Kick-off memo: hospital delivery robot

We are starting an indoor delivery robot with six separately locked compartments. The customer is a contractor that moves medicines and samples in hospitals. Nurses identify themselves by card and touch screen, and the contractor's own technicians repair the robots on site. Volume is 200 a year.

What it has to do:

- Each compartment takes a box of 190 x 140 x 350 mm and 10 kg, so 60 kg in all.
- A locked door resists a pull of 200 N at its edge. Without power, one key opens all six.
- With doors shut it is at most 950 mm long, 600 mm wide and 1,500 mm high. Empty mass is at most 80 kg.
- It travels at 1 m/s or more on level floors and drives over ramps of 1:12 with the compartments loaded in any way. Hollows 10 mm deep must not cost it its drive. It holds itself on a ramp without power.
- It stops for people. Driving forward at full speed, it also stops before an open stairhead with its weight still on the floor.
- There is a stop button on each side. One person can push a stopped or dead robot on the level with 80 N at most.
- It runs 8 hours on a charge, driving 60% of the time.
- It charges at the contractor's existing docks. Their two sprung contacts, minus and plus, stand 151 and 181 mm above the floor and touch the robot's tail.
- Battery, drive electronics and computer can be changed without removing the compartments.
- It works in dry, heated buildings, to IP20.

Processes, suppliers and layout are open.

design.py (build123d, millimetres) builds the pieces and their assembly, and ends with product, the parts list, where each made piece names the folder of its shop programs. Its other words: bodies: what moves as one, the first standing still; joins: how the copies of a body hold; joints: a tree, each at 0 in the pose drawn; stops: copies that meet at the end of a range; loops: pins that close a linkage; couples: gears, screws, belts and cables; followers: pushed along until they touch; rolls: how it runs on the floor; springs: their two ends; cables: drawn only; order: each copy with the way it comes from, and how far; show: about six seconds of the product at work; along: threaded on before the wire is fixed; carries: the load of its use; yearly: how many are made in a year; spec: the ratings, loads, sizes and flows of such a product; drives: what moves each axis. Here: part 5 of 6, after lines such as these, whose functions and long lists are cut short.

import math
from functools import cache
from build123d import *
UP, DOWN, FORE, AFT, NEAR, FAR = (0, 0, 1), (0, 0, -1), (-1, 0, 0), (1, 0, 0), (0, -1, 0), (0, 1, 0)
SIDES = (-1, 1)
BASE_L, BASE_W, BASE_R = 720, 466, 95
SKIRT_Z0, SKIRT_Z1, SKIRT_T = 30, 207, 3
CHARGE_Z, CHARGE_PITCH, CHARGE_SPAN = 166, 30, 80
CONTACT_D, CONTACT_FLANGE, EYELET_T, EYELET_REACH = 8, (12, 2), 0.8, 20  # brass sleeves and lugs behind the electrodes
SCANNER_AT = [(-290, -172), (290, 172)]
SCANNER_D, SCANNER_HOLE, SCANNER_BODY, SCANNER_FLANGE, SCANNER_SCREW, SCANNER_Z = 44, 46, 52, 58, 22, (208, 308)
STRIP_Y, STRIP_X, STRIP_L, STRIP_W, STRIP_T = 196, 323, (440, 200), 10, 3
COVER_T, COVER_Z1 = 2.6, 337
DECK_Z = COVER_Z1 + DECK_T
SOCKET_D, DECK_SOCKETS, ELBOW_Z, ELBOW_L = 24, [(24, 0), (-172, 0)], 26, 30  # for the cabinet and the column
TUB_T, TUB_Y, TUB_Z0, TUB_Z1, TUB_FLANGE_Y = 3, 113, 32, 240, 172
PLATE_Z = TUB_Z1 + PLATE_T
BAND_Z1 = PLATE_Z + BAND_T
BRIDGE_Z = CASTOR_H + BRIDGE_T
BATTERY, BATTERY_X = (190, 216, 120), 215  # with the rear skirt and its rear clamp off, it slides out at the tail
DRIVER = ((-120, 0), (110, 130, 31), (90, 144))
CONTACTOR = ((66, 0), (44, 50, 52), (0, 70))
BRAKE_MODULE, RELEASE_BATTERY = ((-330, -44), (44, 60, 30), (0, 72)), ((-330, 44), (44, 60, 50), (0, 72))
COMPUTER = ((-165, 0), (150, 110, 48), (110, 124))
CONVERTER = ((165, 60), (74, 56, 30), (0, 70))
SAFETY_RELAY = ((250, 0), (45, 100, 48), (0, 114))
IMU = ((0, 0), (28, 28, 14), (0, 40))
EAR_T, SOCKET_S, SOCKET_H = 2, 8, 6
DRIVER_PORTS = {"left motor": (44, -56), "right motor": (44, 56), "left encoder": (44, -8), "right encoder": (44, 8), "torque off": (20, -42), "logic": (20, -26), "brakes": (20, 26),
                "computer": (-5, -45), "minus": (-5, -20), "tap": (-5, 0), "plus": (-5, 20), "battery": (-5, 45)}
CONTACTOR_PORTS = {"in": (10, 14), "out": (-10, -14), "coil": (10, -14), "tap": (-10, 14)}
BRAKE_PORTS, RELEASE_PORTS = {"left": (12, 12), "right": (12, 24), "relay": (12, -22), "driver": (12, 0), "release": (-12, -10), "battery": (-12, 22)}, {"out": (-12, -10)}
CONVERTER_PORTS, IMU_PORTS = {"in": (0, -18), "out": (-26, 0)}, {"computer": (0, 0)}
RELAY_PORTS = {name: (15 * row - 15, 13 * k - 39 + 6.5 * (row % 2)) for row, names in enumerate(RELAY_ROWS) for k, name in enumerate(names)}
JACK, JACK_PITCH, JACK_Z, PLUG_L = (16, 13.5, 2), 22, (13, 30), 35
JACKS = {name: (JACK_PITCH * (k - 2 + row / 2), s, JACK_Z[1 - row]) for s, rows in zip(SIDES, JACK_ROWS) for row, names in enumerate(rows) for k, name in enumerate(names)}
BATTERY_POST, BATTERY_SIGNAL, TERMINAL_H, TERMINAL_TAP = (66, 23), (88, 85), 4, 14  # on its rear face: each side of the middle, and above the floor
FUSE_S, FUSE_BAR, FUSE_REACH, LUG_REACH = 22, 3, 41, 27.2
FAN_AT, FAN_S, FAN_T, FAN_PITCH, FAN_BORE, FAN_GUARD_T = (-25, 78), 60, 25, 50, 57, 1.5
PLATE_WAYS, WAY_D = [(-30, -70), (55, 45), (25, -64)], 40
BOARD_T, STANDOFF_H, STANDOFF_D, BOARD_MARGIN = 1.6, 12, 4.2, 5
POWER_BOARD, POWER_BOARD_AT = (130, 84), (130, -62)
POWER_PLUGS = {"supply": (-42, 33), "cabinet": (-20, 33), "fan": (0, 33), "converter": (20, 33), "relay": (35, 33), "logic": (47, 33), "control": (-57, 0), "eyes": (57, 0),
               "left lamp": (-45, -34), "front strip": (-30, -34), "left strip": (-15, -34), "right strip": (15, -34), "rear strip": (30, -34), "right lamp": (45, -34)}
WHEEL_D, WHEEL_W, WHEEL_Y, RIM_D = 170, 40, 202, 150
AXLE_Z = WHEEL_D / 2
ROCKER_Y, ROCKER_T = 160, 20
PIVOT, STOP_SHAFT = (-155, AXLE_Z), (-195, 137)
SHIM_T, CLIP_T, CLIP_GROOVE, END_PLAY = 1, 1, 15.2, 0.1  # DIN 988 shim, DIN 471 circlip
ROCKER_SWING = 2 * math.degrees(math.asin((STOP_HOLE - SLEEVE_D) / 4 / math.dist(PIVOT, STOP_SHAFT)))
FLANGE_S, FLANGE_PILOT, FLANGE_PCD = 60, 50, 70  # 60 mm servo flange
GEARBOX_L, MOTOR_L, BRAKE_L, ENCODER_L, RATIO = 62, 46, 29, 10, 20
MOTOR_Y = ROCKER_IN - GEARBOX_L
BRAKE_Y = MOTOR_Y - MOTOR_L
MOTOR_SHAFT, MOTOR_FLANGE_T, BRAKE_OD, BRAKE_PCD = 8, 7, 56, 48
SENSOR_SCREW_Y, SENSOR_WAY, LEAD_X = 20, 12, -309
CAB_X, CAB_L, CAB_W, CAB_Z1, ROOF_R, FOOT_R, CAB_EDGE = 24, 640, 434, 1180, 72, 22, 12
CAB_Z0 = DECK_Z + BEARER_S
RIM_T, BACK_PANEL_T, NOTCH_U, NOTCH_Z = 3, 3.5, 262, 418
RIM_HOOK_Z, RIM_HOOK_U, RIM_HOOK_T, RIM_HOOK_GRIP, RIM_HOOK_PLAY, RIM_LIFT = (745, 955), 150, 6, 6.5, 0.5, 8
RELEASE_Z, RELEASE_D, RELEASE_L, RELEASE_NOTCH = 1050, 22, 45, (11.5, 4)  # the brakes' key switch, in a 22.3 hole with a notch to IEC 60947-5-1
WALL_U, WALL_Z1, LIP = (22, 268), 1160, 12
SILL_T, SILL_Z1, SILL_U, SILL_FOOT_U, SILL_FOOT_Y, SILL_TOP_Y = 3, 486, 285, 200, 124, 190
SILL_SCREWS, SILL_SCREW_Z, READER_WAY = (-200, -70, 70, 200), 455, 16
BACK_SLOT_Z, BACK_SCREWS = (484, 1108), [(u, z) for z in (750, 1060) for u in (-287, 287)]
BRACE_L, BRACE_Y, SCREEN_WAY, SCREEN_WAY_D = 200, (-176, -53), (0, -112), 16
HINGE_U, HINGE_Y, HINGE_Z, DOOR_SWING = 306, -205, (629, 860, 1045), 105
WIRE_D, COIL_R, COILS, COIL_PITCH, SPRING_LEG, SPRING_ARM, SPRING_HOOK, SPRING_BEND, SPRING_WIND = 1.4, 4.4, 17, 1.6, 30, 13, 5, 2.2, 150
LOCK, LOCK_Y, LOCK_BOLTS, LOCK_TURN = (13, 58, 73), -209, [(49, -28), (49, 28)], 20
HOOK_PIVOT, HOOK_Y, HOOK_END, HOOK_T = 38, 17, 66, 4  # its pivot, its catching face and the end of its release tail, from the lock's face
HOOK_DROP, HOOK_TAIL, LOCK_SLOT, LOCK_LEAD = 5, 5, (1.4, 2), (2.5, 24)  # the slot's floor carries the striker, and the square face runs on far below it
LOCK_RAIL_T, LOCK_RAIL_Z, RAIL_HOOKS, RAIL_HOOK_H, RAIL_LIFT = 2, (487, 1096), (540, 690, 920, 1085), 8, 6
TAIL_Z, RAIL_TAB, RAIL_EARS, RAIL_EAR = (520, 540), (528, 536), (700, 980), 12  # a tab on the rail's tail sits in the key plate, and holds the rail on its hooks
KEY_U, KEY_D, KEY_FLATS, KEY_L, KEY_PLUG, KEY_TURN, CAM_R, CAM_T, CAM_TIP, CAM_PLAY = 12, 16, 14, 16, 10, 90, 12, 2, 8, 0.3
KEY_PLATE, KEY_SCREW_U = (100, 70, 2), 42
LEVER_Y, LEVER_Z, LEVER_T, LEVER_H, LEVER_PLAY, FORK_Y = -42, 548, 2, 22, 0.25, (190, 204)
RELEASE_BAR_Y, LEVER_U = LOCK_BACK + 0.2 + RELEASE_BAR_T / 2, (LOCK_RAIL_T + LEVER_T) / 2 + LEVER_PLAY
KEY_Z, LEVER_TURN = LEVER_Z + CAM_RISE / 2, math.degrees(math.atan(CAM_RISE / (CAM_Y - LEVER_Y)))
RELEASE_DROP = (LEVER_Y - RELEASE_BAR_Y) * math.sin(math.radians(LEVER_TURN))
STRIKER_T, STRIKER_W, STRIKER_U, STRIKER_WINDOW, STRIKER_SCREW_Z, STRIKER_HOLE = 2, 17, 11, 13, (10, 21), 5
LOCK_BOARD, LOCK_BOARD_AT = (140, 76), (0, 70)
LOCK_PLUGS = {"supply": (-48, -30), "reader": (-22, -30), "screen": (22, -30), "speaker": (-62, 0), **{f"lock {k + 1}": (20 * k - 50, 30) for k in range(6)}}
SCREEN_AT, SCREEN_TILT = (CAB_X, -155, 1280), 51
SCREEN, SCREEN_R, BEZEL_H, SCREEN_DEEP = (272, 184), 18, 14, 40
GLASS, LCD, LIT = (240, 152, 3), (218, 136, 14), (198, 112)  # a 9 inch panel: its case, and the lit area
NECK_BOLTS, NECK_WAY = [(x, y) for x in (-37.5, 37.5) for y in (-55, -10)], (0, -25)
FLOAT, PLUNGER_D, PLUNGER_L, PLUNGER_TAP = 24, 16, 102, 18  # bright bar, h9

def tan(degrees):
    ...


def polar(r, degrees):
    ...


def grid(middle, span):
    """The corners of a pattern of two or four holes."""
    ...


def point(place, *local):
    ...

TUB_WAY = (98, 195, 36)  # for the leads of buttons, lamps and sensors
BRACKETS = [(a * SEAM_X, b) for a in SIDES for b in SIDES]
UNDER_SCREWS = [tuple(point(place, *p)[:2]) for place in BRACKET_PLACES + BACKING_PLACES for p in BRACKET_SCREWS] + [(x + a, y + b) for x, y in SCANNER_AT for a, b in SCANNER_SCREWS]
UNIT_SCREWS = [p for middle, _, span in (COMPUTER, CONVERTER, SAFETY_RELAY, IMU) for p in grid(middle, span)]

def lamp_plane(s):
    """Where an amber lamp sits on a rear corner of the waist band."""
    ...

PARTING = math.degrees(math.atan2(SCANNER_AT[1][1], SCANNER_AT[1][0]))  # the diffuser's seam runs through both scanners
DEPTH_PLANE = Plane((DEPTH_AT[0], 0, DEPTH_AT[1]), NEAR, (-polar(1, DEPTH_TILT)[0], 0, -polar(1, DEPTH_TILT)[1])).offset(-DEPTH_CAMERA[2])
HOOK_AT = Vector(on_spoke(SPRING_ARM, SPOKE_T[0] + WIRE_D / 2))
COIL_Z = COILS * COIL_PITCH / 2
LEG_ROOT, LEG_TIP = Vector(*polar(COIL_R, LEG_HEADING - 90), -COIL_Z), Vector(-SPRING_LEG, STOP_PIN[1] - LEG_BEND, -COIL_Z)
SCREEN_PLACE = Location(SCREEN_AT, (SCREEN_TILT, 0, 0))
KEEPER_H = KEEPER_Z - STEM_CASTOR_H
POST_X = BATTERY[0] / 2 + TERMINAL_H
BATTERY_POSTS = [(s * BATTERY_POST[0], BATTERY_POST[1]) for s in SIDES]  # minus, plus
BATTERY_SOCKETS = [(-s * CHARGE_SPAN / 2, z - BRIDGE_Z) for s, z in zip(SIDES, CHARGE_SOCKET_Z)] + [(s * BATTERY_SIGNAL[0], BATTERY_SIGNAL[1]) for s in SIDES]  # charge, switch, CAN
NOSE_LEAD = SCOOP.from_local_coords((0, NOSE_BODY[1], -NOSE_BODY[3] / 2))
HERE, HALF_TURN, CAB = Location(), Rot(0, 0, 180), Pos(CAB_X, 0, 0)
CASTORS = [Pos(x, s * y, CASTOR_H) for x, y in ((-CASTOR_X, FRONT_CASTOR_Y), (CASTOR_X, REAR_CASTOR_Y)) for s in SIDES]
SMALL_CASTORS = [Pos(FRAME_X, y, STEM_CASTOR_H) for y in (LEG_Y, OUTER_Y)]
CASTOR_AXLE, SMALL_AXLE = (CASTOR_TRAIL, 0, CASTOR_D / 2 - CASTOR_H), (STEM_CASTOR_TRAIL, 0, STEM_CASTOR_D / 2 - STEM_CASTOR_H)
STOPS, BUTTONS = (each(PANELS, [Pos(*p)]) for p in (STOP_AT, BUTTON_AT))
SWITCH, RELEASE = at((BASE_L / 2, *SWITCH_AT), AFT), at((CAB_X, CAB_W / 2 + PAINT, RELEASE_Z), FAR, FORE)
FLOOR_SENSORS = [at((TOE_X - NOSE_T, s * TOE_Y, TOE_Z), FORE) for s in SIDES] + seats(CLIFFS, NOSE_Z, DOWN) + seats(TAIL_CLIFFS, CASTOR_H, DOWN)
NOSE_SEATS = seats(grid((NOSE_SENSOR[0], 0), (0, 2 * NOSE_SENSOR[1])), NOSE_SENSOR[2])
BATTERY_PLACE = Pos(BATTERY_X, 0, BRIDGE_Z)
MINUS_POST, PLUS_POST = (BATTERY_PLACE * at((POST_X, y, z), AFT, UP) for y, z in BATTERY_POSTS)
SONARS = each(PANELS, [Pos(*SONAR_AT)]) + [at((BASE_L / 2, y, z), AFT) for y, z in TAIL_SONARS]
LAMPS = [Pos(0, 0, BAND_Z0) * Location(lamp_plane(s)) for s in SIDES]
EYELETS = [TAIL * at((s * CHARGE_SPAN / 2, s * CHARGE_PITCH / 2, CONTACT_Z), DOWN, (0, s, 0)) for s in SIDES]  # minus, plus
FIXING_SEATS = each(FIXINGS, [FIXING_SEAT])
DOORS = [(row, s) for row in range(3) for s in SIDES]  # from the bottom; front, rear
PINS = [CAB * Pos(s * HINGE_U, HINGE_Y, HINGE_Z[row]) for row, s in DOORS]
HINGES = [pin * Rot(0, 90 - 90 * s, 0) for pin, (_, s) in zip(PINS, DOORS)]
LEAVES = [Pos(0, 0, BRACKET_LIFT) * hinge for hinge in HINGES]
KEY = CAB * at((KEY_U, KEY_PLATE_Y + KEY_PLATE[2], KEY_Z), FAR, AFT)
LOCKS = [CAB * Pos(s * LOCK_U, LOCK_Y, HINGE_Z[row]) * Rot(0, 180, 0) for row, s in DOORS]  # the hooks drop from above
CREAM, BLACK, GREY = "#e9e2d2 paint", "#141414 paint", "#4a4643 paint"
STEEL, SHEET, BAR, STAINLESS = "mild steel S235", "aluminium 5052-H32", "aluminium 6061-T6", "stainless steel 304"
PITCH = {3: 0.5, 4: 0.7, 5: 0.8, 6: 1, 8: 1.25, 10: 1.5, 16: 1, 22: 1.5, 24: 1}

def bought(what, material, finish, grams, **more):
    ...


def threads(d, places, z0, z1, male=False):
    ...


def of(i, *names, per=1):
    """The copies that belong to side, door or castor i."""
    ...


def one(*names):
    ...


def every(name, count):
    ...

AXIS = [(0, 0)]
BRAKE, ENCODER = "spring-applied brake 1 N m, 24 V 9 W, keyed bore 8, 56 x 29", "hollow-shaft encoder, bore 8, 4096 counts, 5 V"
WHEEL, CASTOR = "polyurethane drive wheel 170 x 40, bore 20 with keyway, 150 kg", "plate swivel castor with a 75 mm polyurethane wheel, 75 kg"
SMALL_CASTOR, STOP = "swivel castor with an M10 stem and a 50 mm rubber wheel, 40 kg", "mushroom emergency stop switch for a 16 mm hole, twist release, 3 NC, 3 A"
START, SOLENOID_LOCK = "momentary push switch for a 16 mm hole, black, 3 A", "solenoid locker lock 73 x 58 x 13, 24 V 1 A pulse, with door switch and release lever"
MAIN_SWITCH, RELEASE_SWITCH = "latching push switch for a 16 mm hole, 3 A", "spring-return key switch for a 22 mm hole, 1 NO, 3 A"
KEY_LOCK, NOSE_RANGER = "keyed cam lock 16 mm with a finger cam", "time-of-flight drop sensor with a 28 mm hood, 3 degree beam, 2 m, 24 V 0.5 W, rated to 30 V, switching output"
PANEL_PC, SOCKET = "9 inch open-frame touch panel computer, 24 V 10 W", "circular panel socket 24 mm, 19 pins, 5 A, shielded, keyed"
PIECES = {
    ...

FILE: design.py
    "Brake armature": bought(BRAKE, STEEL, "grey steel", 51), "Brake disc": bought(BRAKE, STEEL, "black linings", 25),
    "Encoder": bought(ENCODER, BAR, "black paint", 22), "Encoder hub": bought(ENCODER, BAR, "aluminium", 3),
    "Castor plate": bought(CASTOR, STEEL, "zinc steel", 153), "Castor fork": bought(CASTOR, STEEL, "zinc steel", 194), "Castor wheel": bought(CASTOR, "rubber", "grey rubber", 87),
    "Small castor head": bought(SMALL_CASTOR, STEEL, "zinc steel", 37, threads=threads(10, AXIS, 0, 15, male=True)),
    "Small castor fork": bought(SMALL_CASTOR, STEEL, "zinc steel", 57), "Small castor wheel": bought(SMALL_CASTOR, "rubber", "#3a3a3c rubber", 32),
    "Lock": bought(SOLENOID_LOCK, STEEL, "zinc steel", 135), "Lock hook": bought(SOLENOID_LOCK, STEEL, "zinc steel", 10),
    "Key lock": bought(KEY_LOCK, "zinc", "chrome", 15, threads=threads(16, AXIS, -KEY_L, -0.5, male=True)), "Key plug": bought(KEY_LOCK, "zinc", "chrome", 9), "Key cam": bought(KEY_LOCK, STEEL, "zinc steel", 2),
    "Key lock nut": bought(KEY_LOCK, STEEL, "zinc steel", 2, threads=threads(16, AXIS, -KEY_PLATE[2] - 3, -KEY_PLATE[2])),

    "Battery": bought("LiFePO4 battery pack 25.6 V 36 Ah, 40 A, with BMS protection, thermistor, CAN, switch input and a switched charge port fused at 20 A", "ABS", "#23406e plastic", 7800,
                      threads=[{"male": False, "d": 8, "pitch": PITCH[8], "from": [POST_X, y, z], "to": [POST_X - TERMINAL_TAP, y, z]} for y, z in BATTERY_POSTS]),
    "Servo driver": bought("dual brushless servo driver 24 V, 2 x 20 A peak, CAN, encoder inputs, inrush limiter, logic supply, quick stop, brake output, two-channel safe torque off", BAR, "black paint", 520),
    "Contactor": bought("DC contactor 50 A with a mirror contact, coil 24 V 2 W", "PA6", "black plastic", 180),
    "Brake module": bought("dual brake driver 24 V 1 A, holds at half voltage, with enable and release inputs", "PA6", "grey plastic", 70),
    "Release battery": bought("NiMH buffer battery 24 V 0.8 Ah, with its charger and fuse", "ABS", "#23406e plastic", 290),
    "Floor sensor": bought("flush time-of-flight sensor 16 mm, 24 V 0.2 W, rated to 30 V, switching output", "ABS", "black plastic", 9),
    "Main fuse": bought("terminal fuse 30 A 58 V in a covered holder for an M8 post", "copper", "red plastic", 70),
    "Computer": bought("passively cooled box computer 12 V 20 W, CAN, RS-485, Ethernet, USB, Wi-Fi", BAR, "dark grey paint", 900),
    "Converter": bought("DC converter 24 V to 12 V, 60 W", BAR, "aluminium", 220),
    "Safety relay": bought("configurable two-channel safety relay 24 V 3 W, rated to 30 V, 24 inputs, 4 safe outputs of 2 A with off-delay", "PA6", "yellow plastic", 230),
    "Inertial unit": bought("six-axis inertial sensor, USB 5 V 0.2 W", BAR, "red paint", 18),
    "Fan": bought("axial fan 60 x 60 x 25, 24 V 2 W, 38 m3/h", "PBT-GF30", "black plastic", 64),
    "Laser scanner": bought("270 degree laser scanner sensor, 12 V 3.5 W, Ethernet, protective field with two switching outputs", "PC", "#101014 plastic", 190),
    "Ultrasonic sensor": bought("flush ultrasonic sensor 16 mm, 12 V 0.2 W, RS-485", "ABS", "black plastic", 9),
    "Nose sensor": bought(NOSE_RANGER, "PC", "#101014 plastic", 6), "Nose sensor hood": bought(NOSE_RANGER, "ABS", CREAM, 9),
    "Camera": bought("wide-angle camera, USB 5 V 1 W", "ABS", "black plastic", 35, threads=threads(3, grid((0, 0), (2 * SENSOR_SCREW_Y, 0)), 0, 6)),
    "Depth camera": bought("stereo depth camera 72 x 16 x 11, USB 5 V 2 W", BAR, "black paint", 25, threads=threads(3, grid((0, 0), (2 * SENSOR_SCREW_Y, 0)), 0, 6)),
    "Ultrasonic ranger": bought("twin ultrasonic range sensor, 5 V 0.1 W", "ABS", "#c9c9c4 plastic", 25, threads=threads(3, grid((0, 0), (2 * SENSOR_SCREW_Y, 0)), 0, 6)),
    "Stop button": bought(STOP, "PA6", "black plastic", 5, threads=threads(16, AXIS, -9.5, -0.5, male=True)), "Stop button head": bought(STOP, "PA6", "#b01818 plastic", 6),
    "Stop button nut": bought(STOP, "PA6", "grey plastic", 1.5, threads=threads(16, AXIS, -SKIRT_T - 4, -SKIRT_T)), "Stop button contacts": bought(STOP, "PA6", "grey plastic", 5),
    "Start button": bought(START, STAINLESS, "blackened steel", 14, threads=threads(16, AXIS, -16, -0.5, male=True)),
    "Start button nut": bought(START, STAINLESS, "steel", 3, threads=threads(16, AXIS, -SKIRT_T - 3, -SKIRT_T)),
    "Main switch": bought(MAIN_SWITCH, STAINLESS, "steel", 14, threads=threads(16, AXIS, -16, -0.5, male=True)),
    "Main switch nut": bought(MAIN_SWITCH, STAINLESS, "steel", 3, threads=threads(16, AXIS, -SKIRT_T - 3, -SKIRT_T)),
    "Release switch": bought(RELEASE_SWITCH, "zinc", "chrome", 36, threads=threads(RELEASE_D, AXIS, -12, -2, male=True)), "Release switch contacts": bought(RELEASE_SWITCH, "PA6", "grey plastic", 20),
    "Release switch nut": bought(RELEASE_SWITCH, "PA6", "black plastic", 2.5, threads=threads(RELEASE_D, AXIS, -BACK_PANEL_T - 5, -BACK_PANEL_T)),
    "Marker lamp": bought("amber LED marker lamp 16 mm, 24 V 0.5 W", "PC", "#ffc23a plastic", 6),
    "Side light strip": bought("self-adhesive blue LED strip 440 x 10, 24 V 2 W", "silicone", "#6ab8ff plastic", 16),
    "End light strip": bought("self-adhesive blue LED strip 200 x 10, 24 V 1 W", "silicone", "#6ab8ff plastic", 7),
    "Deck socket": bought(SOCKET, "zinc", "nickel", 32, threads=threads(24, AXIS, -14, -0.5, male=True)), "Deck socket nut": bought(SOCKET, "zinc", "nickel", 9, threads=threads(24, AXIS, -4, 0)),
    "Cabinet plug": bought("circular cable plug 24 mm, 19 pins, 5 A, shielded, keyed, push-pull", "zinc", "nickel", 45),
    "Column plug": bought("circular elbow plug 24 mm, 19 pins, 5 A, shielded, keyed, push-pull", "zinc", "nickel", 50),
    "Card reader": bought("13.56 MHz card reader with a ferrite back for metal, 5 V 0.5 W, RS-485", "ABS", "black plastic", 22),
    "Speaker": bought("boxed loudspeaker 100 x 30 x 28, 8 ohm 3 W", "ABS", "black plastic", 45),
    "Screen glass": bought(PANEL_PC, "glass", "#101014 plastic", 50), "Display": bought(PANEL_PC, "glass", "#4f93c8 plastic", 620),
}

SIDE_NAMES = ("left", "right")
DOOR_NAMES = [f"{row} {column}" for row in ("low", "middle", "top") for column in ("front", "rear")]
CASTOR_NAMES = [f"{end} {side} castor" for end in ("front", "rear", "frame") for side in SIDE_NAMES]
DOOR_SKINS = every("Low door", 2) + every("Middle door", 2) + one("Top front door", "Top rear door")
DOOR_BACKS, DOOR_SEALS = ([copy for row in ("Low", "Middle", "Top") for copy in every(f"{row} {name}", 2)] for name in ("door plate", "gasket"))
FORKS, CASTOR_WHEELS = (every(f"Castor {name}", 4) + every(f"Small castor {name}", 2) for name in ("fork", "wheel"))

CHASSIS = one("Left chassis half", "Right chassis half")
BODIES, JOINTS, STOPS_AT, COUPLES, MOTORS, SPRINGS = {"frame": CHASSIS}, [], [], [], [], []


def hinge(name, on, copies_moved, place, axis, **more):
    BODIES[name] = copies_moved
    JOINTS.append({"name": name, "type": "hinge", "on": on, "moves": name, "at": place, "axis": list(axis), **more})

for i, (s, side) in enumerate(zip(SIDES, SIDE_NAMES)):
    rocker, swing = f"{side} rocker", round(ROCKER_SWING, 2)
    carried = of(i, "Rocker", "Castor pad", "Castor plate", "Bearing housing", "Bore circlip", "Gearbox", "Motor", "Brake", "Brake armature", "Encoder")
    carried += of(i, "Rocker bush", "Pad screw", "Bearing outer ring", "Encoder screw", per=2) + of(i, "Brake screw", per=3) + of(i, "Flange screw", "Motor screw", "Front castor bolt", per=4)
    hinge(rocker, "frame", carried, [PIVOT[0], s * ROCKER_Y, PIVOT[1]], FAR, range=[-swing, swing], holds_by="load")
    STOPS_AT += [{"joint": rocker, "at": k * swing, "between": of(i, "Rocker", "Stop sleeve")} for k in SIDES]
    turning = of(i, "Axle", "Bearing spacer", "Gearbox key", "Wheel key", "Wheel centre", "Tyre", "Wheel washer", "Wheel screw", "Gearbox output") + of(i, "Bearing inner ring", per=2)
    hinge(f"{side} wheel", rocker, turning, [0, s * WHEEL_Y, AXLE_Z], NEAR)
    hinge(f"{side} rotor", rocker, of(i, "Motor rotor", "Gearbox input", "Brake disc", "Encoder hub"), [0, s * MOTOR_Y, AXLE_Z], NEAR)
    COUPLES.append({"follows": f"{side} rotor", "drive": f"{side} wheel", "ratio": RATIO, "between": of(i, "Gearbox input", "Gearbox output"), "unit": True})
    MOTORS.append({"joint": f"{side} wheel", "by": of(i, "Motor", "Motor rotor"), "rated": 9, "peak": 18, "speed": 741, "brake": True})

for i, (name, place) in enumerate(zip(CASTOR_NAMES, CASTORS + SMALL_CASTORS)):
    carrier = f"{SIDE_NAMES[i]} rocker" if i < 2 else "frame" if i < 4 else f"{name} float"
    if i >= 4:
        BODIES[carrier] = of(i - 4, "Castor plunger", "Small castor head")
        JOINTS.append({"name": carrier, "type": "slide", "on": "frame", "moves": carrier, "at": point(place, 0, 0, KEEPER_H), "axis": list(UP), "range": [0, FLOAT], "holds_by": "load"})
        STOPS_AT += [{"joint": carrier, "at": 0, "between": of(i - 4, "Castor plunger", "Keeper pin")}, {"joint": carrier, "at": FLOAT, "between": of(i - 4, "Small castor head", "Castor insert")}]
    hinge(f"{name} swivel", carrier, [FORKS[i]], point(place, 0, 0, 0), UP)
    hinge(f"{name} wheel", f"{name} swivel", [CASTOR_WHEELS[i]], point(place, *(CASTOR_AXLE if i < 4 else SMALL_AXLE)), NEAR)

hinge("key", "frame", one("Key plug", "Key cam"), point(KEY, 0, 0, -KEY_L), FAR, range=[0, KEY_TURN], holds_by=one("Key lock", "Key plug"))
hinge("release lever", "frame", one("Release lever"), point(CAB, LEVER_U, LEVER_Y, LEVER_Z), AFT, range=[0, round(LEVER_TURN, 2)])
BODIES["release bar"] = one("Release bar")
JOINTS.append({"name": "release bar", "type": "slide", "on": "frame", "moves": "release bar", "at": [CAB_X, RELEASE_BAR_Y, RAIL_EARS[0]], "axis": list(DOWN), "range": [0, round(RELEASE_DROP, 2)]})
STOPS_AT += [{"joint": "release bar", "at": end, "between": one("Release bar", "Lock rail")} for end in JOINTS[-1]["range"]]
LOOPS = [{"between": ["release lever", "key"], "type": "slot", "at": point(KEY, *polar(CAM_R, 180 - KEY_TURN / 2), -KEY_L - END_PLAY - CAM_T / 2), "axis": list(AFT), "along": list(FAR)},
         {"between": ["release bar", "release lever"], "type": "slot", "at": point(CAB, LEVER_U, RELEASE_BAR_Y, LEVER_Z), "axis": list(AFT), "along": list(FAR)}]
FOLLOWERS = [{"joint": f"{name} lock", "between": of(i, "Lock hook") + one("Release bar"), "pushed": True} for i, name in enumerate(DOOR_NAMES)]

for i, (name, (row, s)) in enumerate(zip(DOOR_NAMES, DOORS)):
    door, lock = f"{name} door", f"{name} lock"
    hinge(lock, "frame", of(i, "Lock hook"), point(LOCKS[i], 0, HOOK_PIVOT, 0), FORE, range=[0, LOCK_TURN])
    MOTORS.append({"joint": lock, "by": of(i, "Lock", "Lock hook"), "rated": 0.2, "peak": 0.3, "speed": 400})
    swung = [DOOR_SKINS[i], DOOR_BACKS[i], *of(i, "Striker"), *of(i, "Hinge arm", "Arm screw", "Door bush", "Striker screw", per=2), *of(i, "Door nut", per=4), *of(i, "Door tape", per=3)]
    hinge(door, "frame", swung, point(PINS[i], 0, 0, 0), (0, 0, s), range=[0, DOOR_SWING], after={lock: LOCK_TURN}, holds_by=of(i, "Lock hook", "Striker"))
    STOPS_AT += [{"joint": door, "at": DOOR_SWING, "between": of(2 * i + 1, "Hinge arm", "Hinge pin")}, {"joint": door, "at": 0, "between": [DOOR_BACKS[i], DOOR_SEALS[i]]}]
    SPRINGS.append({"copy": of(i, "Door spring")[0], "from": ["frame", point(HINGES[i], *LEG_TIP)], "to": [door, point(HINGES[i], HOOK_AT.X, HOOK_AT.Y, COIL_Z + SPRING_BEND + SPRING_HOOK)]})


def joined(how, firsts, seconds):
    """Joins each of the firsts to the seconds, which are shared out evenly among them."""
    return [[a, seconds[k * len(seconds) // len(firsts)], how] for k, a in enumerate(firsts)]


OUTER_WALLS, INNER_WALLS = one("Front wall", "Rear wall"), every("Liner wall", 2)
JOINS = [
    [*CHASSIS, "weld"], *[[half, other, "weld"] for half in CHASSIS for other in one("Castor bridge", "Nose plate") + every("Cross shaft", 2)], *joined("weld", every("Spine gusset", 2), one("Spine")),
    *joined("weld", one("Low rail", "Cross bar", "Frame mount"), one("Outer hoop")), *joined("weld", one("Low rail", "Cross bar", "Frame mount"), one("Inner hoop")),
    *joined("weld", every("Hoop plug", 2), one("Outer hoop", "Inner hoop")),
    # The lockers are stitched by laser.
    *[[wall, sheet, "weld"] for wall in OUTER_WALLS + INNER_WALLS for sheet in one("Front frame", "Back sheet")], *joined("weld", every("Wall rib", 8), OUTER_WALLS),
    *[join for walls in (OUTER_WALLS, INNER_WALLS) for join in joined("weld", every("Shelf", 6), walls) + joined("weld", every("Locker floor", 2), walls)],
    *joined("press", every("Belly nut", 6), CHASSIS), *joined("press", every("Floor nut", 6), one("Belly plate")), *joined("press", every("Bracket nut", 16), every("Skirt bracket", 4)),
    *joined("press", every("Diffuser nut", 6), every("Diffuser bracket", 6)), *joined("press", every("Rim nut", 2), one("Front frame")),
    *joined("press", every("Deck nut", 4), one("Deck")), *joined("press", every("Plinth nut", 3) + every("Stay nut", 2), one("Frame stay")), *joined("press", every("Sill nut", 8), every("Sill", 2)),
    *joined("press", every("Hatch nut", 4), every("Locker floor", 2)), *joined("press", every("Back nut", 4) + every("Rail nut", 2), one("Back sheet")), *joined("press", every("Screen nut", 4), one("Neck plate")),
    *joined("press", every("Door nut", 24), DOOR_BACKS), *joined("press", every("Hinge nut", 18), every("Hinge bracket", 6)),
    *joined("press", every("Standoff", 8), one("Equipment plate", "Plinth")), *joined("press", every("Spine standoff", 4), one("Spine")),
    *joined("press", every("Rocker bush", 4), every("Rocker", 2)), *joined("press", every("Door bush", 12), every("Hinge arm", 12)), *joined("press", every("Keeper pin", 2), every("Castor insert", 2)),
    *joined("press", every("Bearing outer ring", 4), every("Bearing housing", 2)), *joined("press", every("Bearing inner ring", 4), every("Axle", 2)),
    *joined("press", every("Bearer plug", 4), every("Bearer", 2)), *joined("press", every("Guide bush", 4), every("Castor insert", 2)),
    *joined("press", one("Cabinet plug", "Column plug"), every("Deck socket", 2)),  # a push-pull latch holds each
    *joined("glue", every("Castor insert", 2), one("Low rail", "Outer hoop")), *joined("glue", one("Neck plate"), one("Screen neck")),
    *joined("glue", every("Floor sensor", 6), one("Nose plate", "Nose plate", "Castor bridge")), *joined("glue", one("Tail flap"), one("Rear skirt")),
    *joined("glue", every("Encoder hub", 2), every("Motor rotor", 2)),  # the hub is sold with a set screw
    *joined("glue", every("Wheel screw", 2), every("Axle", 2)),  # thread locker; every other screw in a tapped hole has it too
    *joined("glue", every("Marker lamp", 2), one("Waist band")), *joined("glue", every("Nose sensor hood", 2), one("Top cover")),
    *joined("glue", every("Ultrasonic sensor", 4), every("Side panel", 2) + one("Rear skirt") * 2),
    *joined("glue", every("Left guard", 2) + every("Right guard", 2), one("Rear skirt", "Front skirt") * 2),
    *joined("glue", every("Side light strip", 2) + every("End light strip", 2), one("Waist band")), *joined("glue", every("Clamp pad", 2), every("Battery clamp", 2)),
    *joined("glue", one("Visor") + every("Eye lens", 2), one("Head shell")), *joined("glue", one("Sensor pane"), one("Column shell")),
    *joined("glue", every("Door tape", 18), DOOR_SKINS), *joined("glue", every("Door tape", 18), DOOR_BACKS), *joined("glue", DOOR_SEALS + one("Card reader"), one("Front frame")),
    # The wrap's sides are sprung apart while it is lowered; then the tapes' liners are pulled out.
    *joined("glue", every("Rib tape", 8), every("Wall rib", 8)), *joined("glue", every("Rib tape", 8), one("Wrap")), *joined("glue", one("Speaker"), one("Plinth")),
    *joined("glue", one("Display"), one("Screen glass")), *joined("glue", one("Buffer tape"), one("Inner hoop")),
    # With the rim lifted off, a hinge's clips, pins and spring come out forward, or the whole door with its bracket.
    *joined("glue", every("Rim hook", 6), one("Door rim")),
    # Fascia and display come off for service, and go back on new pads or tape.
    *joined("glue", every("Fascia block", 8), one("Front frame")), *joined("glue", every("Fascia block", 8), one("Fascia")),
    *joined("glue", one("Screen glass", "Screen bezel"), one("Screen tape")),
]


def put(names, way=UP, travel=40, **more):
    return {"put": names, "from": list(way), "travel": travel, **more}


def led(names, *moves, **more):
    return {"put": names, "path": [list(move) for move in moves], **more}


def group(name, *steps):
    return {"group": name, "steps": list(steps)}


def first(names):
    return {"put": names}


def castor(i):
    return of(i, "Castor plate", "Castor fork", "Castor wheel")


def rocker_steps(i):
    out, inward, side = (0, SIDES[i], 0), (0, -SIDES[i], 0), SIDE_NAMES[i]
    bearings = [of(2 * i + k, "Bearing outer ring", "Bearing inner ring") for k in (0, 1)]
    hub = group(f"{side} hub", first(of(i, "Bearing housing")), put(bearings[0], out), put(of(i, "Bearing spacer"), out), put(bearings[1], out), put(of(i, "Bore circlip"), out),
                put(of(i, "Axle"), inward, 70), put(of(i, "Gearbox key", "Wheel key"), UP, 10))
    rocker = group(f"{side} rocker", first(of(i, "Rocker")), put(of(2 * i, "Rocker bush"), inward), put(of(2 * i + 1, "Rocker bush"), out),
                   put([f"@{side} hub"], out, 60), put(of(i, "Gearbox", "Gearbox output", "Gearbox input"), inward), put(of(i, "Flange screw", per=4), out),
                   put(of(i, "Motor", "Motor rotor"), inward), put(of(i, "Motor screw", per=4), inward, 60), put(of(i, "Brake", "Brake armature", "Brake disc"), inward, 45),
                   put(of(i, "Brake screw", per=3), inward), put(of(i, "Encoder", "Encoder hub"), inward), put(of(i, "Encoder screw", per=2), inward),
                   put(of(i, "Wheel centre", "Tyre"), out, 45), put(of(i, "Wheel washer"), out), put(of(i, "Wheel screw"), out))
    return [hub, rocker, put(of(i, "Stop sleeve"), out), put([f"@{side} rocker"], out, 200), put(of(i, "Shim", per=2), out, 7), put(of(i, "Shaft circlip", per=2), out, 6),
            put(of(i, "Castor pad"), DOWN, 110), put(of(i, "Pad screw", per=2), DOWN), put(castor(i), DOWN), put(of(i, "Front castor bolt", per=4), DOWN, 13)]


def panel_steps(i):
    out, inward = (0, SIDES[i], 0), (0, -SIDES[i], 0)
    side = group(f"{SIDE_NAMES[i]} panel", first(of(i, "Side panel")), put(of(i, "Stop button", "Stop button head", "Start button", "Ultrasonic sensor"), out),
                 put(of(i, "Stop button nut", "Start button nut"), inward), put(of(i, "Stop button contacts"), inward))
    return [side, put([f"@{SIDE_NAMES[i]} panel"], out, 60), put(of(2 + i, "Skirt screw", per=4), out)]


def wall_steps(end):
    """The hinges' brackets are screwed to the loose wall, where a straight driver reaches."""
    s, doors = SIDES[end], range(end, len(DOORS), 2)
    brackets = [group(f"{DOOR_NAMES[i]} bracket", first(of(i, "Hinge bracket")), put(of(i, "Hinge nut", per=3), (s, 0, 0), 5)) for i in doors]
    screws = [put([copy for i in doors for copy in of(i, kind, per=3)], (-s, 0, 0)) for kind in ("Hinge washer", "Hinge screw")]
    return [*brackets, group(f"wall {end + 1}", first([OUTER_WALLS[end]]), put(of(end, "Wall rib", per=4), (s, 0, 0)), put([f"@{DOOR_NAMES[i]} bracket" for i in doors], (s, 0, 0), 60), *screws)]


def door_steps(i):
    """The striker lifts the lock's hook as the door goes in."""
    s, name = DOORS[i][1], f"{DOOR_NAMES[i]} door"
    out, (pivot, stop) = (s, 0, 0), (of(2 * i + k, "Hinge pin") for k in (0, 1))
    arms = [group(f"{name} arm {k + 1}", first(of(2 * i + k, "Hinge arm")), put(of(2 * i + k, "Door bush"), (0, 0, s * end), 12)) for k, end in enumerate(SIDES)]
    door = group(name, first([DOOR_BACKS[i]]), put(of(i, "Door nut", per=4), NEAR, 5), put([f"@{name} arm 1", f"@{name} arm 2", *of(i, "Striker")], FAR),
                 put(of(i, "Arm screw", "Striker screw", per=2), FAR, 12), put(of(i, "Door tape", per=3), NEAR), put([DOOR_SKINS[i]], NEAR))
    from_above, lifted = ((0, 0, 97), (50 * s, 0, 0)), {of(i, "Lock hook")[0]: [0, 0, HOOK_DROP + STRIKER_T]}
    return [*arms, door, put([f"@{name}"], NEAR, 50, aside=lifted),
            led(stop, *from_above), put(of(2 * i + 1, "Pin clip", per=2), out, 50), put(of(i, "Door spring"), out, 50), led(pivot, *from_above), put(of(2 * i, "Pin clip", per=2), out, 20)]


def by_sides(names, way=FAR, travel=20):
    """The first half of the copies come from one side, the others from the other."""
    half = len(names) // 2
    return [put(names[:half], [-c for c in way], travel), put(names[half:], way, travel)]


BRACKET_GROUPS = [group(f"bracket {i + 1}", first(of(i, "Skirt bracket")), put(of(i, "Bracket nut", per=4), (0, -s, 0), 5)) for i, (_, s) in enumerate(BRACKETS)]
SCREEN_WAY_OUT = Plane(SCREEN_PLACE).z_dir
ORDER = [
    first(CHASSIS[:1]), put(CHASSIS[1:], FAR), put(every("Belly nut", 6)), put(one("Castor bridge"), AFT, 240), put(one("Nose plate"), FORE, 130), put(every("Cross shaft", 2), FAR, 320), *by_sides(every("Chassis grommet", 4)),
    group("belly", first(one("Belly plate")), put(every("Floor nut", 6), DOWN), put(one("Servo driver", "Contactor")), put(every("Floor screw", 6))),
    put(["@belly"], DOWN, 70), put(every("Belly screw", 6), DOWN),
    put(one("Brake module", "Release battery")), put(every("Nose screw", 4)), put(every("Floor sensor", 2), FORE, 25), put(every("Floor sensor", 6)[2:], DOWN, 25),
    put(castor(2) + castor(3), DOWN), *[led(every("Rear castor bolt", 8)[k::2], (0, 0, -21), (0, 14 * s, 0), (0, 0, -100)) for k, s in enumerate(SIDES)], put(every("Castor nut", 8)),
    *rocker_steps(0), *rocker_steps(1),
    *[group(f"{end} clamp", first(of(i, "Battery clamp")), put(of(i, "Clamp pad"), DOWN)) for i, end in enumerate(("front", "rear"))],
    put(["@front clamp"], UP, 140), put(every("Clamp screw", 2)), put(one("Battery"), AFT, 220), put(["@rear clamp"], AFT), put(of(1, "Clamp screw", per=2)),
    *BRACKET_GROUPS,
    group("equipment", first(one("Equipment plate")), put(every("Standoff", 4), DOWN), put([f"@bracket {k}" for k in (1, 2, 3, 4)] + every("Skirt bracket", 10)[4:], DOWN), put(every("Laser scanner", 2), DOWN, 75),
          put(every("Plate screw", len(UNDER_SCREWS)), DOWN), put(every("Plate grommet", 3)), put(one("Computer", "Converter", "Safety relay", "Inertial unit", "Fan", "Power board")), put(one("Finger guard")),
          put(every("Unit screw", len(UNIT_SCREWS)) + every("Fan screw", 4) + every("Board screw", 4))),
    put(["@equipment"], UP, 120), put(every("Post", 8)), *[led(every("Post nut", 8)[k::2], (0, 0, -45), (0, 30 * s, 0), (-BASE_L, 0, 0)) for k, s in enumerate(SIDES)],
    put(one("Main fuse", "Ring terminal"), AFT), put(every("Terminal bolt", 2), AFT),
    group("rear skirt", first(one("Rear skirt")), put(one("Left guard", "Right guard", "Charge insulator", "Main switch") + every("Ultrasonic sensor", 4)[2:], AFT), put(every("Charge electrode", 2), AFT),
          put(every("Contact sleeve", 4) + one("Tail flap"), FORE), put(every("Electrode screw", 4), AFT), put(every("Charge lug", 2), FORE), put(every("Electrode nut", 4) + one("Main switch nut"), FORE)),
    group("front skirt", first(one("Front skirt")), put(of(1, "Left guard", "Right guard"), FORE)),
    put(["@rear skirt"], AFT, 150), put(["@front skirt"], FORE, 150),
    *by_sides(every("Skirt screw", 4)), *by_sides(every("Skirt screw", 8)[4:], NEAR), *panel_steps(0), *panel_steps(1),
    *[group(f"fixing {i + 1}", first(of(i, "Diffuser bracket")), put(of(i, "Diffuser nut"), -Plane(seat).z_dir, 5)) for i, seat in enumerate(FIXING_SEATS)],
    put(one("Waist band"), UP, 140), put([f"@fixing {i + 1}" for i in range(6)]), put(every("Band screw", 6)), *[put(of(i, "Marker lamp"), lamp_plane(s).z_dir, 15) for i, s in enumerate(SIDES)],
    put(every("Side light strip", 2) + every("End light strip", 2)),
    group("deck", first(one("Deck")), put(every("Deck nut", 4), DOWN), put(one("Top cover"), DOWN, 50), put(every("Cover washer", 6), DOWN), put(every("Cover screw", 6), DOWN),
          put(one("Service grommet") + of(0, "Deck socket", "Nose sensor", "Nose sensor hood", per=2)), put(every("Deck socket nut", 2), DOWN)),
    put(["@deck"]), put(every("Deck screw", 4)),
    group("head", first(one("Head shell")), put(one("Visor"), FORE), put(every("Eye lens", 2), FORE), put(one("Eye board"), AFT, 60), put(every("Eye board screw", 4), AFT)),
    group("column shell", first(one("Column shell")), put(one("Sensor pane"), AFT, 60)),
    group("depth camera", first(one("Camera wedge")), put(one("Depth camera"), DEPTH_PLANE.z_dir), put(every("Depth camera screw", 2), -DEPTH_PLANE.z_dir, 20)),
    group("column", first(one("Spine")), put(every("Spine gusset", 2), AFT, 130), put(every("Spine standoff", 4), FORE),
          put(one("Camera", "Ultrasonic ranger") + ["@depth camera"], FORE), put(every("Sensor screw", 4) + every("Wedge screw", 2) + every("Spine grommet", 2), AFT), put(["@column shell", "@head"], FORE, 70),
          put(every("Column screw", 4) + every("Head screw", 2), AFT), put(one("Column back"), AFT), put(every("Column back screw", 4), AFT)),
    # For service the column comes off without the cabinet: its plug out, its four bolts undone with a ratchet in the gap, then 35 mm up, 25 toward the door side, and forward.
    put(["@column"], UP, 60), put(every("Spine screw", 4), UP, 20), put(one("Column plug")),
    put(every("Bearer", 2)), put(every("Crush sleeve", 4), UP, 60), put(every("Bearer plug", 4)[::2], NEAR), put(every("Bearer plug", 4)[1::2], FAR), put(one("Cabinet plug")),
    group("plinth", first(one("Plinth")), put(of(1, "Standoff", per=4), DOWN), put(one("Plinth grommet", "Lock board", "Speaker")), put(of(1, "Board screw", per=4))),
    group("stay", first(one("Frame stay")), put(every("Plinth nut", 3), AFT), put(every("Stay nut", 2), NEAR)),
    group("left sill", first(of(0, "Sill")), put(of(0, "Sill nut", per=4), FAR)),
    group("right sill", first(of(1, "Sill")), put(of(1, "Sill nut", per=4), NEAR), put(["@stay"], NEAR), put(every("Stay screw", 2), FAR)),
    put(["@plinth"], UP, 360), put(["@left sill", "@right sill"], UP, 110), put(one("Frame rest"), NEAR, 150), put(every("Cabinet bolt", 4), UP, 95),
    *[group(f"guide {i + 1}", first(of(i, "Castor insert")), put(of(2 * i, "Guide bush"), DOWN, 15), put(of(2 * i + 1, "Guide bush"), UP, 15)) for i in (0, 1)],
    group("tube frame", first(one("Outer hoop")), put(one("Cross bar"), NEAR), put(one("Inner hoop"), NEAR), put(one("Low rail"), NEAR, 120), put(one("Frame mount"), AFT, 220), put(every("Hoop plug", 2), AFT),
          put(["@guide 1", "@guide 2"], DOWN, 80), put(every("Castor plunger", 2), DOWN, 85), put(every("Keeper pin", 2), FORE),
          put([copy for i in (0, 1) for copy in of(i, "Small castor head", "Small castor fork", "Small castor wheel")], DOWN), {"put": one("Buffer tape"), "in_place": "wound"}),
    put(["@tube frame"], FORE, 300), put(every("Mount screw", 3), FORE, 20), *[led(every(name, 2), (25, 0, 0), (0, -30, 0), (0, 0, 100)) for name in ("Hoop washer", "Hoop screw")],
    group("locks", first(one("Lock rail")), *[put(of(i, "Lock", "Lock hook"), (s, 0, 0)) for i, (_, s) in enumerate(DOORS)], put(every("Lock screw", 6), FORE), put(every("Lock nut", 6), AFT),
          put(one("Release bar"), FAR), put(every("Ear screw", 2), FORE), put(every("Ear nut", 2), AFT),
          led(one("Release lever"), (0, CAM_TIP, 0), (20, 0, 0)), put(one("Lever screw"), AFT), put(one("Lever nut"), FORE)),
    *[group(f"floor {i + 1}", first(of(i, "Locker floor")), put(of(i, "Hatch nut", per=2), DOWN)) for i in (0, 1)], *wall_steps(0), *wall_steps(1),
    group("front frame", first(one("Front frame")), put(every("Rim nut", 2), FAR)),
    group("lockers", first(one("Back sheet")), put(every("Back nut", 4) + every("Rail nut", 2), NEAR), put(INNER_WALLS, NEAR), *by_sides(["@floor 1", "@floor 2"], AFT, 320),
          *[put(every("Shelf", 6)[k::3], UP, 700) for k in range(3)], *[led([f"@wall {k + 1}"], ((LIP + 1) * s, 0, 0), (0, -CAB_W, 0)) for k, s in enumerate(SIDES)],
          put(["@front frame"], NEAR), put(DOOR_SEALS, NEAR), led(["@locks"], (0, 0, RAIL_LIFT), (0, CAB_W, 0))),
    # Locks, reader and the screen's riser are plugged into the lock board through the open floors; then come the hatches, and then the doors.
    put(["@lockers"], UP, 340), put(every("Sill screw", 4) + one("Card reader"), NEAR),
    led(every("Hatch", 2), (0, 0, 20), (0, -CAB_W, 0)), put(every("Hatch screw", 4), UP, 10), *[step for i in range(6) for step in door_steps(i)],
    group("key", first(one("Key plate")), put(one("Key lock", "Key plug"), FAR), put(one("Key lock nut"), NEAR), put(one("Key cam"), NEAR)),
    put(["@key"], FAR), put(every("Rail screw", 2), FAR),
    group("neck plate", first(one("Neck plate")), put(every("Screen nut", 4), -SCREEN_WAY_OUT, 8)),
    group("screen", first(one("Screen neck")), led(["@neck plate"], -3 * SCREEN_WAY_OUT, (0, 0, -120)), put(one("Screen back"), SCREEN_WAY_OUT), put(every("Screen screw", 4), SCREEN_WAY_OUT),
          put(one("Screen bezel"), SCREEN_WAY_OUT), put(every("Bezel screw", 4), -SCREEN_WAY_OUT, 35), put(one("Screen tape"), SCREEN_WAY_OUT), put(one("Screen glass", "Display"), SCREEN_WAY_OUT)),
    group("roof", first(one("Wrap")), put(one("Roof brace"), DOWN), put(one("Roof grommet")), put(["@screen"]), put(every("Neck screw", 4), DOWN)),
    *by_sides(every("Rib tape", 8), AFT), put(["@roof"], UP, 700),  # the screen's lead is plugged to its riser in the back slot
    group("back", first(one("Back panel")), put(one("Release switch"), FAR), put(one("Release switch nut"), NEAR), put(one("Release switch contacts"), NEAR)),
    put(["@back"], FAR, 60), put(of(1, "Sill screw", per=4) + every("Back screw", 4), FAR),
    group("rim", first(one("Door rim")), put(every("Rim hook", 6), FAR)), led(["@rim"], (0, 0, RIM_LIFT), (0, -40, 0)), put(every("Rim washer", 2), NEAR), put(every("Rim screw", 2), NEAR),
    put(every("Fascia block", 8), NEAR), put(one("Fascia"), NEAR),
    # The diffuser's halves go in last, once the electrics have been tried.
    *[led(of(i, "Light diffuser"), (*polar(95 * s, PARTING + 90), 0), (0, 340 * s, 0)) for i, s in enumerate(SIDES)],
    *[put(of(i, name), Plane(seat).z_dir, 20) for i, seat in enumerate(FIXING_SEATS) for name in ("Diffuser washer", "Diffuser screw")],
]

# ---------------------------------------------------------------- harness
# The service loops hang free, and so do the leads to driver and contactor, which follow the belly plate 70 mm down.

def laid(d, colour, *corners, ends_on="frame"):
    """A cable through these corners, bent a little wider than three diameters."""
    points = [Vector(c) for c in corners]
    ways = [(b - a).normalized() for a, b in zip(points, points[1:])]
    through = [(points[0], ways[0])]
    for p, a, b in zip(points[1:], ways, ways[1:]):
        back = 3.3 * d * tan(a.get_angle(b) / 2)
        through += [(p - a * back, a), (p + b * back, b)] if back > 0.5 else []
    through.append((points[-1], ways[-1]))
    bodies = ["frame"] * (len(through) - 3) + [ends_on] * 3
    return {"d": d, "finish": f"{colour} rubber", "through": [[body, [round(c, 2) for c in p], [round(c, 3) for c in way]] for body, (p, way) in zip(bodies, through)]}


def looped(d, colour, start, end, body):
    """From the driver up and over to a rocker, with slack for its swing."""
    r = (end[0] - start[0]) / 2
    crown = [start[0] + r, start[1], AXLE_Z + FLANGE_S / 2 + 10 + r]
    return {"d": d, "finish": f"{colour} rubber", "through": [["frame", list(start), list(UP)], [body, crown, list(AFT)], [body, list(end), list(DOWN)]]}


def ports(unit, sockets, z):
    (x, y), body, _ = unit
    return {name: (x + a, y + b, z + body[2] + SOCKET_H) for name, (a, b) in sockets.items()}


def level(p, z):
    return p[0], p[1], z


def down_to(socket, z):
    """From the height z down into an upright socket. A level one is given as the corner before it, and itself."""
    run = socket if len(socket) == 2 else [socket]
    return level(run[0], z), *run


def across(a, b, z, *plan):
    """Out of one socket, along at the height z by the corners of a plan, and into another."""
    return *down_to(a, z)[::-1], *[level(p, z) for p in plan], *down_to(b, z)


def through_plate(way, k, low, high, socket, *plan):
    """Up through one of eight places round a grommet's bore, or through its middle."""
    place = [a + b for a, b in zip(PLATE_WAYS[way], polar(10.5 * (k < 8), 45 * k))]
    return level(place, low), level(place, high), *[level(p, high) for p in plan], *down_to(socket, high)


def from_outside(end, s, k, way, way_k, high, socket, *plan):
    """In through one of five places round a hole of the chassis' wall, or through its middle, then up through the plate."""
    x, z = (a + b for a, b in zip((end * TUB_WAY[0], TUB_WAY[1]), polar(9 * (k < 5), 72 * k)))
    return (x, s * (TUB_Y + 30), z), (x, s * (TUB_Y - 18), z), *through_plate(way, way_k, z, high, socket, *plan)


def jack(x, s, z):
    (middle, _), (_, wide, _), _ = COMPUTER
    y = wide / 2 + JACK[2]
    return (middle + x, s * (y + PLUG_L + 14), PLATE_Z + z), (middle + x, s * y, PLATE_Z + z)


AT_DRIVER, AT_CONTACTOR = (ports(unit, sockets, TUB_Z0) for unit, sockets in ((DRIVER, DRIVER_PORTS), (CONTACTOR, CONTACTOR_PORTS)))
AT_BRAKES, AT_RELEASE = (ports(unit, sockets, BRIDGE_Z) for unit, sockets in ((BRAKE_MODULE, BRAKE_PORTS), (RELEASE_BATTERY, RELEASE_PORTS)))
AT_CONVERTER, AT_RELAY, AT_IMU = (ports(unit, sockets, PLATE_Z) for unit, sockets in ((CONVERTER, CONVERTER_PORTS), (SAFETY_RELAY, RELAY_PORTS), (IMU, IMU_PORTS)))
AT_COMPUTER = {name: jack(*place) for name, place in JACKS.items()}
AT_POWER = {name: (POWER_BOARD_AT[0] + x, POWER_BOARD_AT[1] + y, TUB_Z1 + STANDOFF_H + BOARD_T) for name, (x, y) in POWER_PLUGS.items()}
AT_LOCKS = {name: (CAB_X + LOCK_BOARD_AT[0] + x, LOCK_BOARD_AT[1] + y, CAB_Z0 + STANDOFF_H + BOARD_T) for name, (x, y) in LOCK_PLUGS.items()}
MINUS, PLUS = point(MINUS_POST, LUG_REACH, 0, 2.8), point(PLUS_POST, FUSE_REACH, 0, FUSE_BAR + FUSE_S / 2)
AT_BATTERY = [point(BATTERY_PLACE, BATTERY[0] / 2 + SOCKET_H, y, z) for y, z in BATTERY_SOCKETS]
OVER_BATTERY = BRIDGE_Z + BATTERY[2] + 9
SUPPLY_PINS = [(AT_POWER["supply"][0] + 2.5 * s, *AT_POWER["supply"][1:]) for s in SIDES]
UNDER_DECK, STRIP_Z = COVER_Z1 - 7, BAND_Z1 + 2.2
PANEL_LOOP_X = 285


def tail(place, deep, run):
    """Where a lead leaves the back of a panel unit, and its first corner."""
    return point(place, 0, 0, -deep), point(place, 0, 0, -deep - run)


def bight(socket, x, low, high):
    """Up from a socket of the contactor, forward to x and up again: slack for the belly plate."""
    return socket, level(socket, low), (x, socket[1], low), (x, socket[1], high)


def hairpin(start, corner, y, x, socket):
    """From the rear skirt sideways to y, and back at x to the battery. The skirt is drawn 200 mm off before this is taut."""
    return start, corner, (corner[0], y, corner[2]), (x, y, socket[2]), (x, *socket[1:]), socket


def charge_lead(i):
    return hairpin(point(EYELETS[i], EYELET_REACH, 0, 2.8), point(EYELETS[i], EYELET_REACH + 17, 0, 6), SIDES[i] * 110, (330, 336)[i], AT_BATTERY[i])


def lamp_lead(i):
    start, corner = tail(LAMPS[i], 5, 13.5)
    return start, corner, level(corner, TUB_WAY[1])


def scanner_lead(i, k):
    x, y = SCANNER_AT[i]
    return (x, y + 8 * k, SCANNER_Z[0]), (x, y + 8 * k, SCANNER_Z[0] - 15)


def tail_sonar_lead(i):
    """It lies in an S beside the chassis, and follows the rear skirt as far."""
    s, (start, corner) = SIDES[i], tail(SONARS[2 + i], 18, 14)
    return start, corner, *[(x, s * y, z) for x, y, z in ((corner[0], 135, CHARGE_Z), (160, 135, CHARGE_Z), (160, 135, 135), (280, 135, 135), (280, 165, 135), (140, 165, 135), (140, 160, 175))]


def panel_lead(place, deep, y, z):
    """From a side panel toward the nearer corner, and back at the height z. The panel is drawn 220 mm off before this is taut."""
    start = point(place, 0, 0, -deep)
    corner = (start[0], math.copysign(y, start[1]), start[2])
    far = (math.copysign(PANEL_LOOP_X, start[0]), *corner[1:])
    return start, corner, far, level(far, z)


def tail_cliff_lead(i):
    s, start = SIDES[i], point(FLOOR_SENSORS[4 + i], 0, 0, -18)
    return start, level(start, 150), (290, s * 120, 150), (125, s * 120, 150), (115, s * 150, 170)


def release_lead():
    """Down the middle of the cabinet into its plug. The back panel is drawn 200 mm off before this is taut."""
    start, corner = tail(RELEASE, RELEASE_L, 30)
    return start, corner, (CAB_X + 12, 0, RELEASE_Z), (CAB_X + 12, 0, SILL_Z1), (CAB_X + 5.2, 0, 440), (CAB_X + 5.2, 0, DECK_Z + 44)


def floor_leads(i):
    """From a toe sensor to the cliff sensor beside it, and on to the safety relay."""
    s, (toe, behind), (x, y, z) = SIDES[i], tail(FLOOR_SENSORS[i], 18, 24), point(FLOOR_SENSORS[2 + i], 0, 0, -18)
    onward = (x, y, 196 + 4 * i), (-260, s * 84, 196 + 4 * i), (-60, s * 84, 196 + 4 * i)
    return (laid(4, "black", *across((behind, toe), (x + 4, y, z), 150)),
            laid(4, "yellow", (x, y, z), *onward, *through_plate(2, (5, 2)[i], 196 + 4 * i, 321, AT_RELAY[f"{SIDE_NAMES[i]} floor"])))


def brake_lead(i):
    side, y = SIDE_NAMES[i], SIDES[i] * (BRAKE_Y - BRAKE_L / 2 + 2)
    return laid(4, "red", *across(AT_BRAKES[side], (0, y, AXLE_Z + BRAKE_OD / 2), 183, (-200, y)), ends_on=f"{side} rocker")


def down_column(x, z, k):
    """Down behind the spine, and over its foot into the column's plug."""
    y, plug = 4.2 * k - 6.3, (DECK_SOCKETS[1][0] - ELBOW_L, 4.2 * (k // 2) - 2.1, DECK_Z + ELBOW_Z + 4.2 * (k % 2) - 2.1)
    return (x, 0, z), (LEAD_X, 0, z), (LEAD_X, y, z - 32), (LEAD_X, y, plug[2]), (plug[0] - 30, *plug[1:]), plug


def under_socket(i, k):
    """One of four pins under a deck socket."""
    return *[a + b for a, b in zip(DECK_SOCKETS[i], polar(5, 90 * k + 45))], DECK_Z - 14


def to_strip(name, z, *plan):
    """Along at the height z, down at the last corner but one, and out under the diffuser's wall."""
    return AT_POWER[name], *[level(p, z) for p in (AT_POWER[name], *plan[:-1])], *[level(p, STRIP_Z) for p in plan[-2:]]


def to_lock(i):
    (row, s), plug, back = DOORS[i], AT_LOCKS[f"lock {i + 1}"], point(LOCKS[i], -DOORS[i][1] * LOCK_LEAD[0], LOCK[1], -LOCK_LEAD[1])
    z, riser = SILL_SCREW_Z - 6 + 4.5 * i, (back[0], back[1] + 14 + 6 * row)
    return plug, level(plug, z), (back[0] + 4 * s, -20, z), level(riser, z), level(riser, back[2]), back


SCREEN_HOLE, SCREEN_SOCKET = (point(SCREEN_PLACE, *NECK_WAY, z) for z in (-SCREEN_DEEP, -LCD[2]))

NECK_KNEE = (CAB_X, SCREEN_WAY[1], SCREEN_HOLE[2] - (SCREEN_WAY[1] - SCREEN_HOLE[1]) / tan(SCREEN_TILT))
RISER, OVER_RAIL = (CAB_X - 15, 175), BACK_SLOT_Z[1] + 25  # the screen's lead rises just inside the back slot

CABLES = [
    laid(6, "red", *bight(AT_CONTACTOR["in"], 0, 190, OVER_BATTERY), *down_to(PLUS, OVER_BATTERY)),
    laid(6, "red", *across(AT_CONTACTOR["out"], AT_DRIVER["plus"], 174)),
    laid(6, "black", *across(MINUS, AT_DRIVER["minus"], OVER_BATTERY)),
    laid(4, "red", *bight(AT_CONTACTOR["tap"], 8, 150, 180), *through_plate(1, 0, 180, 284, SUPPLY_PINS[0])),
    laid(4, "black", AT_DRIVER["tap"], level(AT_DRIVER["tap"], 210), (62, 0, 210), *through_plate(1, 7, 210, 276, SUPPLY_PINS[1])),
    laid(4, "black", *charge_lead(0)),
    laid(4, "red", *charge_lead(1)),
    laid(3, "black", *hairpin(*tail(SWITCH, 22, 14), -185, 328, AT_BATTERY[2])),
    laid(4, "grey", AT_BATTERY[3], (330, *AT_BATTERY[3][1:]), *[(x, BATTERY_SIGNAL[0], OVER_BATTERY) for x in (330, -60)], *down_to(AT_DRIVER["battery"], OVER_BATTERY)),
    *[looped(d, colour, AT_DRIVER[f"{side} {unit}"], (0, AT_DRIVER[f"{side} {unit}"][1], AXLE_Z + top), f"{side} rocker")
      for unit, d, colour, top in (("motor", 7, "orange", FLANGE_S / 2 + SOCKET_H), ("encoder", 4, "grey", 19 + SOCKET_H)) for side in SIDE_NAMES],
    laid(4, "grey", *down_to(AT_DRIVER["computer"], 208)[::-1], (-180, -45, 208), (-180, -76, 208), *through_plate(0, 3, 208, 302, AT_COMPUTER["driver"])),

    laid(4, "yellow", *bight(AT_CONTACTOR["coil"], 12, 160, 200), *through_plate(1, 6, 200, 317, AT_RELAY["coil"])),
    laid(4, "yellow", *down_to(AT_DRIVER["torque off"], 190)[::-1], *through_plate(2, 4, 190, 325, AT_RELAY["torque off"])),
    laid(4, "yellow", *down_to(AT_BRAKES["relay"], 178)[::-1], *through_plate(2, 0, 178, 329, AT_RELAY["brakes"])),
    laid(4, "yellow", *across(AT_DRIVER["brakes"], AT_BRAKES["driver"], 165)),
    laid(4, "red", *down_to(AT_DRIVER["logic"], 182)[::-1], *through_plate(2, 3, 182, 297, AT_POWER["logic"])),
    brake_lead(0), brake_lead(1), *floor_leads(0), *floor_leads(1),
    laid(4, "yellow", *tail_cliff_lead(0), *from_outside(1, -1, 0, 0, 7, 321, AT_RELAY["left tail"])),
    laid(4, "yellow", *tail_cliff_lead(1), *from_outside(1, 1, 5, 2, 8, 317, AT_RELAY["right tail"])),
    laid(4, "black", *across(AT_RELEASE["out"], AT_BRAKES["battery"], 178)),
    laid(4, "black", *down_to(AT_BRAKES["release"], 187)[::-1], (-60, -56, 187), *through_plate(2, 7, 187, 325, AT_RELAY["release"])),
    laid(4, "yellow", *scanner_lead(0, 1), *from_outside(-1, -1, 2, 2, 6, 313, AT_RELAY["left scanner"])),
    laid(4, "yellow", *scanner_lead(1, -1), *from_outside(1, 1, 2, 2, 1, 329, AT_RELAY["right scanner"])),
    laid(4, "yellow", *panel_lead(STOPS[0], 28, 178, 209), *from_outside(1, -1, 3, 0, 5, 325, AT_RELAY["left stop"])),
    laid(4, "black", *panel_lead(BUTTONS[0], 22, 192, 198), *from_outside(1, -1, 2, 0, 6, 317, AT_RELAY["left start"])),
    laid(4, "yellow", *panel_lead(STOPS[1], 28, 178, 209), *from_outside(-1, 1, 4, 1, 4, 313, AT_RELAY["right stop"])),
    laid(4, "black", *panel_lead(BUTTONS[1], 22, 192, 198), *from_outside(-1, 1, 1, 1, 5, 325, AT_RELAY["right start"])),
    laid(4, "grey", *across(AT_RELAY["computer"], AT_COMPUTER["relay"], 321, (100, 106))),

    laid(4, "grey", *scanner_lead(0, -1), *from_outside(-1, -1, 3, 0, 8, 302, AT_COMPUTER["left scanner"])),
    laid(4, "black", *panel_lead(SONARS[0], 18, 192, 191), *from_outside(-1, -1, 0, 0, 4, 322, AT_COMPUTER["left sonar"])),
    laid(4, "black", *lamp_lead(0), *from_outside(1, -1, 1, 0, 1, 286, AT_POWER["left lamp"])),
    laid(4, "black", *tail_sonar_lead(0), *from_outside(1, -1, 4, 0, 2, 317, AT_COMPUTER["left tail"])),
    laid(4, "grey", *scanner_lead(1, 1), *from_outside(1, 1, 1, 1, 2, 302, AT_COMPUTER["right scanner"])),
    laid(4, "black", *panel_lead(SONARS[1], 18, 192, 191), *from_outside(1, 1, 3, 1, 3, 329, AT_COMPUTER["right sonar"])),
    laid(4, "black", *tail_sonar_lead(1), *from_outside(1, 1, 4, 1, 1, 308, AT_COMPUTER["right tail"])),
    laid(4, "black", *lamp_lead(1), *from_outside(1, 1, 0, 1, 8, 278, AT_POWER["right lamp"])),

    laid(5, "black", *across(AT_POWER["converter"], AT_CONVERTER["in"], 302)),
    laid(5, "black", *across(AT_CONVERTER["out"], AT_COMPUTER["supply"], 309, (80, 90))),
    laid(4, "black", *across(AT_POWER["relay"], AT_RELAY["supply"], 313)),
    laid(4, "grey", *across(AT_POWER["control"], AT_COMPUTER["control"], 307, (0, -105))),
    laid(4, "grey", *across(AT_IMU["computer"], AT_COMPUTER["inertial unit"], 302)),
    laid(4, "black", AT_POWER["fan"], level(AT_POWER["fan"], 272), (88, 20, 272), (88, FAN_AT[1], PLATE_Z + 12), (FAN_AT[0] + FAN_S / 2 - 0.2, FAN_AT[1], PLATE_Z + 12)),
    laid(4, "blue", *to_strip("left strip", 277, (100, -140), (100, STRIP_W / 2 - STRIP_Y))),
    laid(4, "blue", *to_strip("right strip", 284, (100, 140), (100, STRIP_Y - STRIP_W / 2))),
    laid(4, "blue", *to_strip("front strip", 278, (60, -119), (-225, -119), (-262, -88), (STRIP_W / 2 - STRIP_X, -88))),
    laid(4, "blue", *to_strip("rear strip", 281, (262, -75), (STRIP_X - STRIP_W / 2, -75))),

    # The leads under the deck lie in loops, and are plugged in while it is held 130 mm above its posts.
    *[laid(4, "yellow", *across(point(NOSE_SEATS[i], *NOSE_LEAD), AT_RELAY[f"{side} nose"], UNDER_DECK, (-250, s * 118), (275, s * 118), (275, s * 80)))
      for i, (s, side) in enumerate(zip(SIDES, SIDE_NAMES))],
    laid(3, "black", *across(AT_RELAY["release switch"], under_socket(0, 3), 313, (200, -10), (-60, -10), (-60, -35))),
    *[laid(4, "grey", *across(under_socket(1, k), AT_COMPUTER[name], z, (-268, s * 12), (-268, s * 70))) for name, k, s, z in (("camera", 2, -1, 312), ("depth camera", 1, 1, 312), ("ranger", 3, -1, 306))],
    laid(4, "blue", *across(under_socket(1, 0), AT_POWER["eyes"], 308, (-60, 25), (210, 25))),
    laid(5, "black", *across(AT_POWER["cabinet"], under_socket(0, 0), 292, (180, -15), (180, 20))),
    laid(4, "grey", *across(AT_COMPUTER["cabinet"], under_socket(0, 2), 312, (-60, -35), (-130, -35), (-130, -4))),
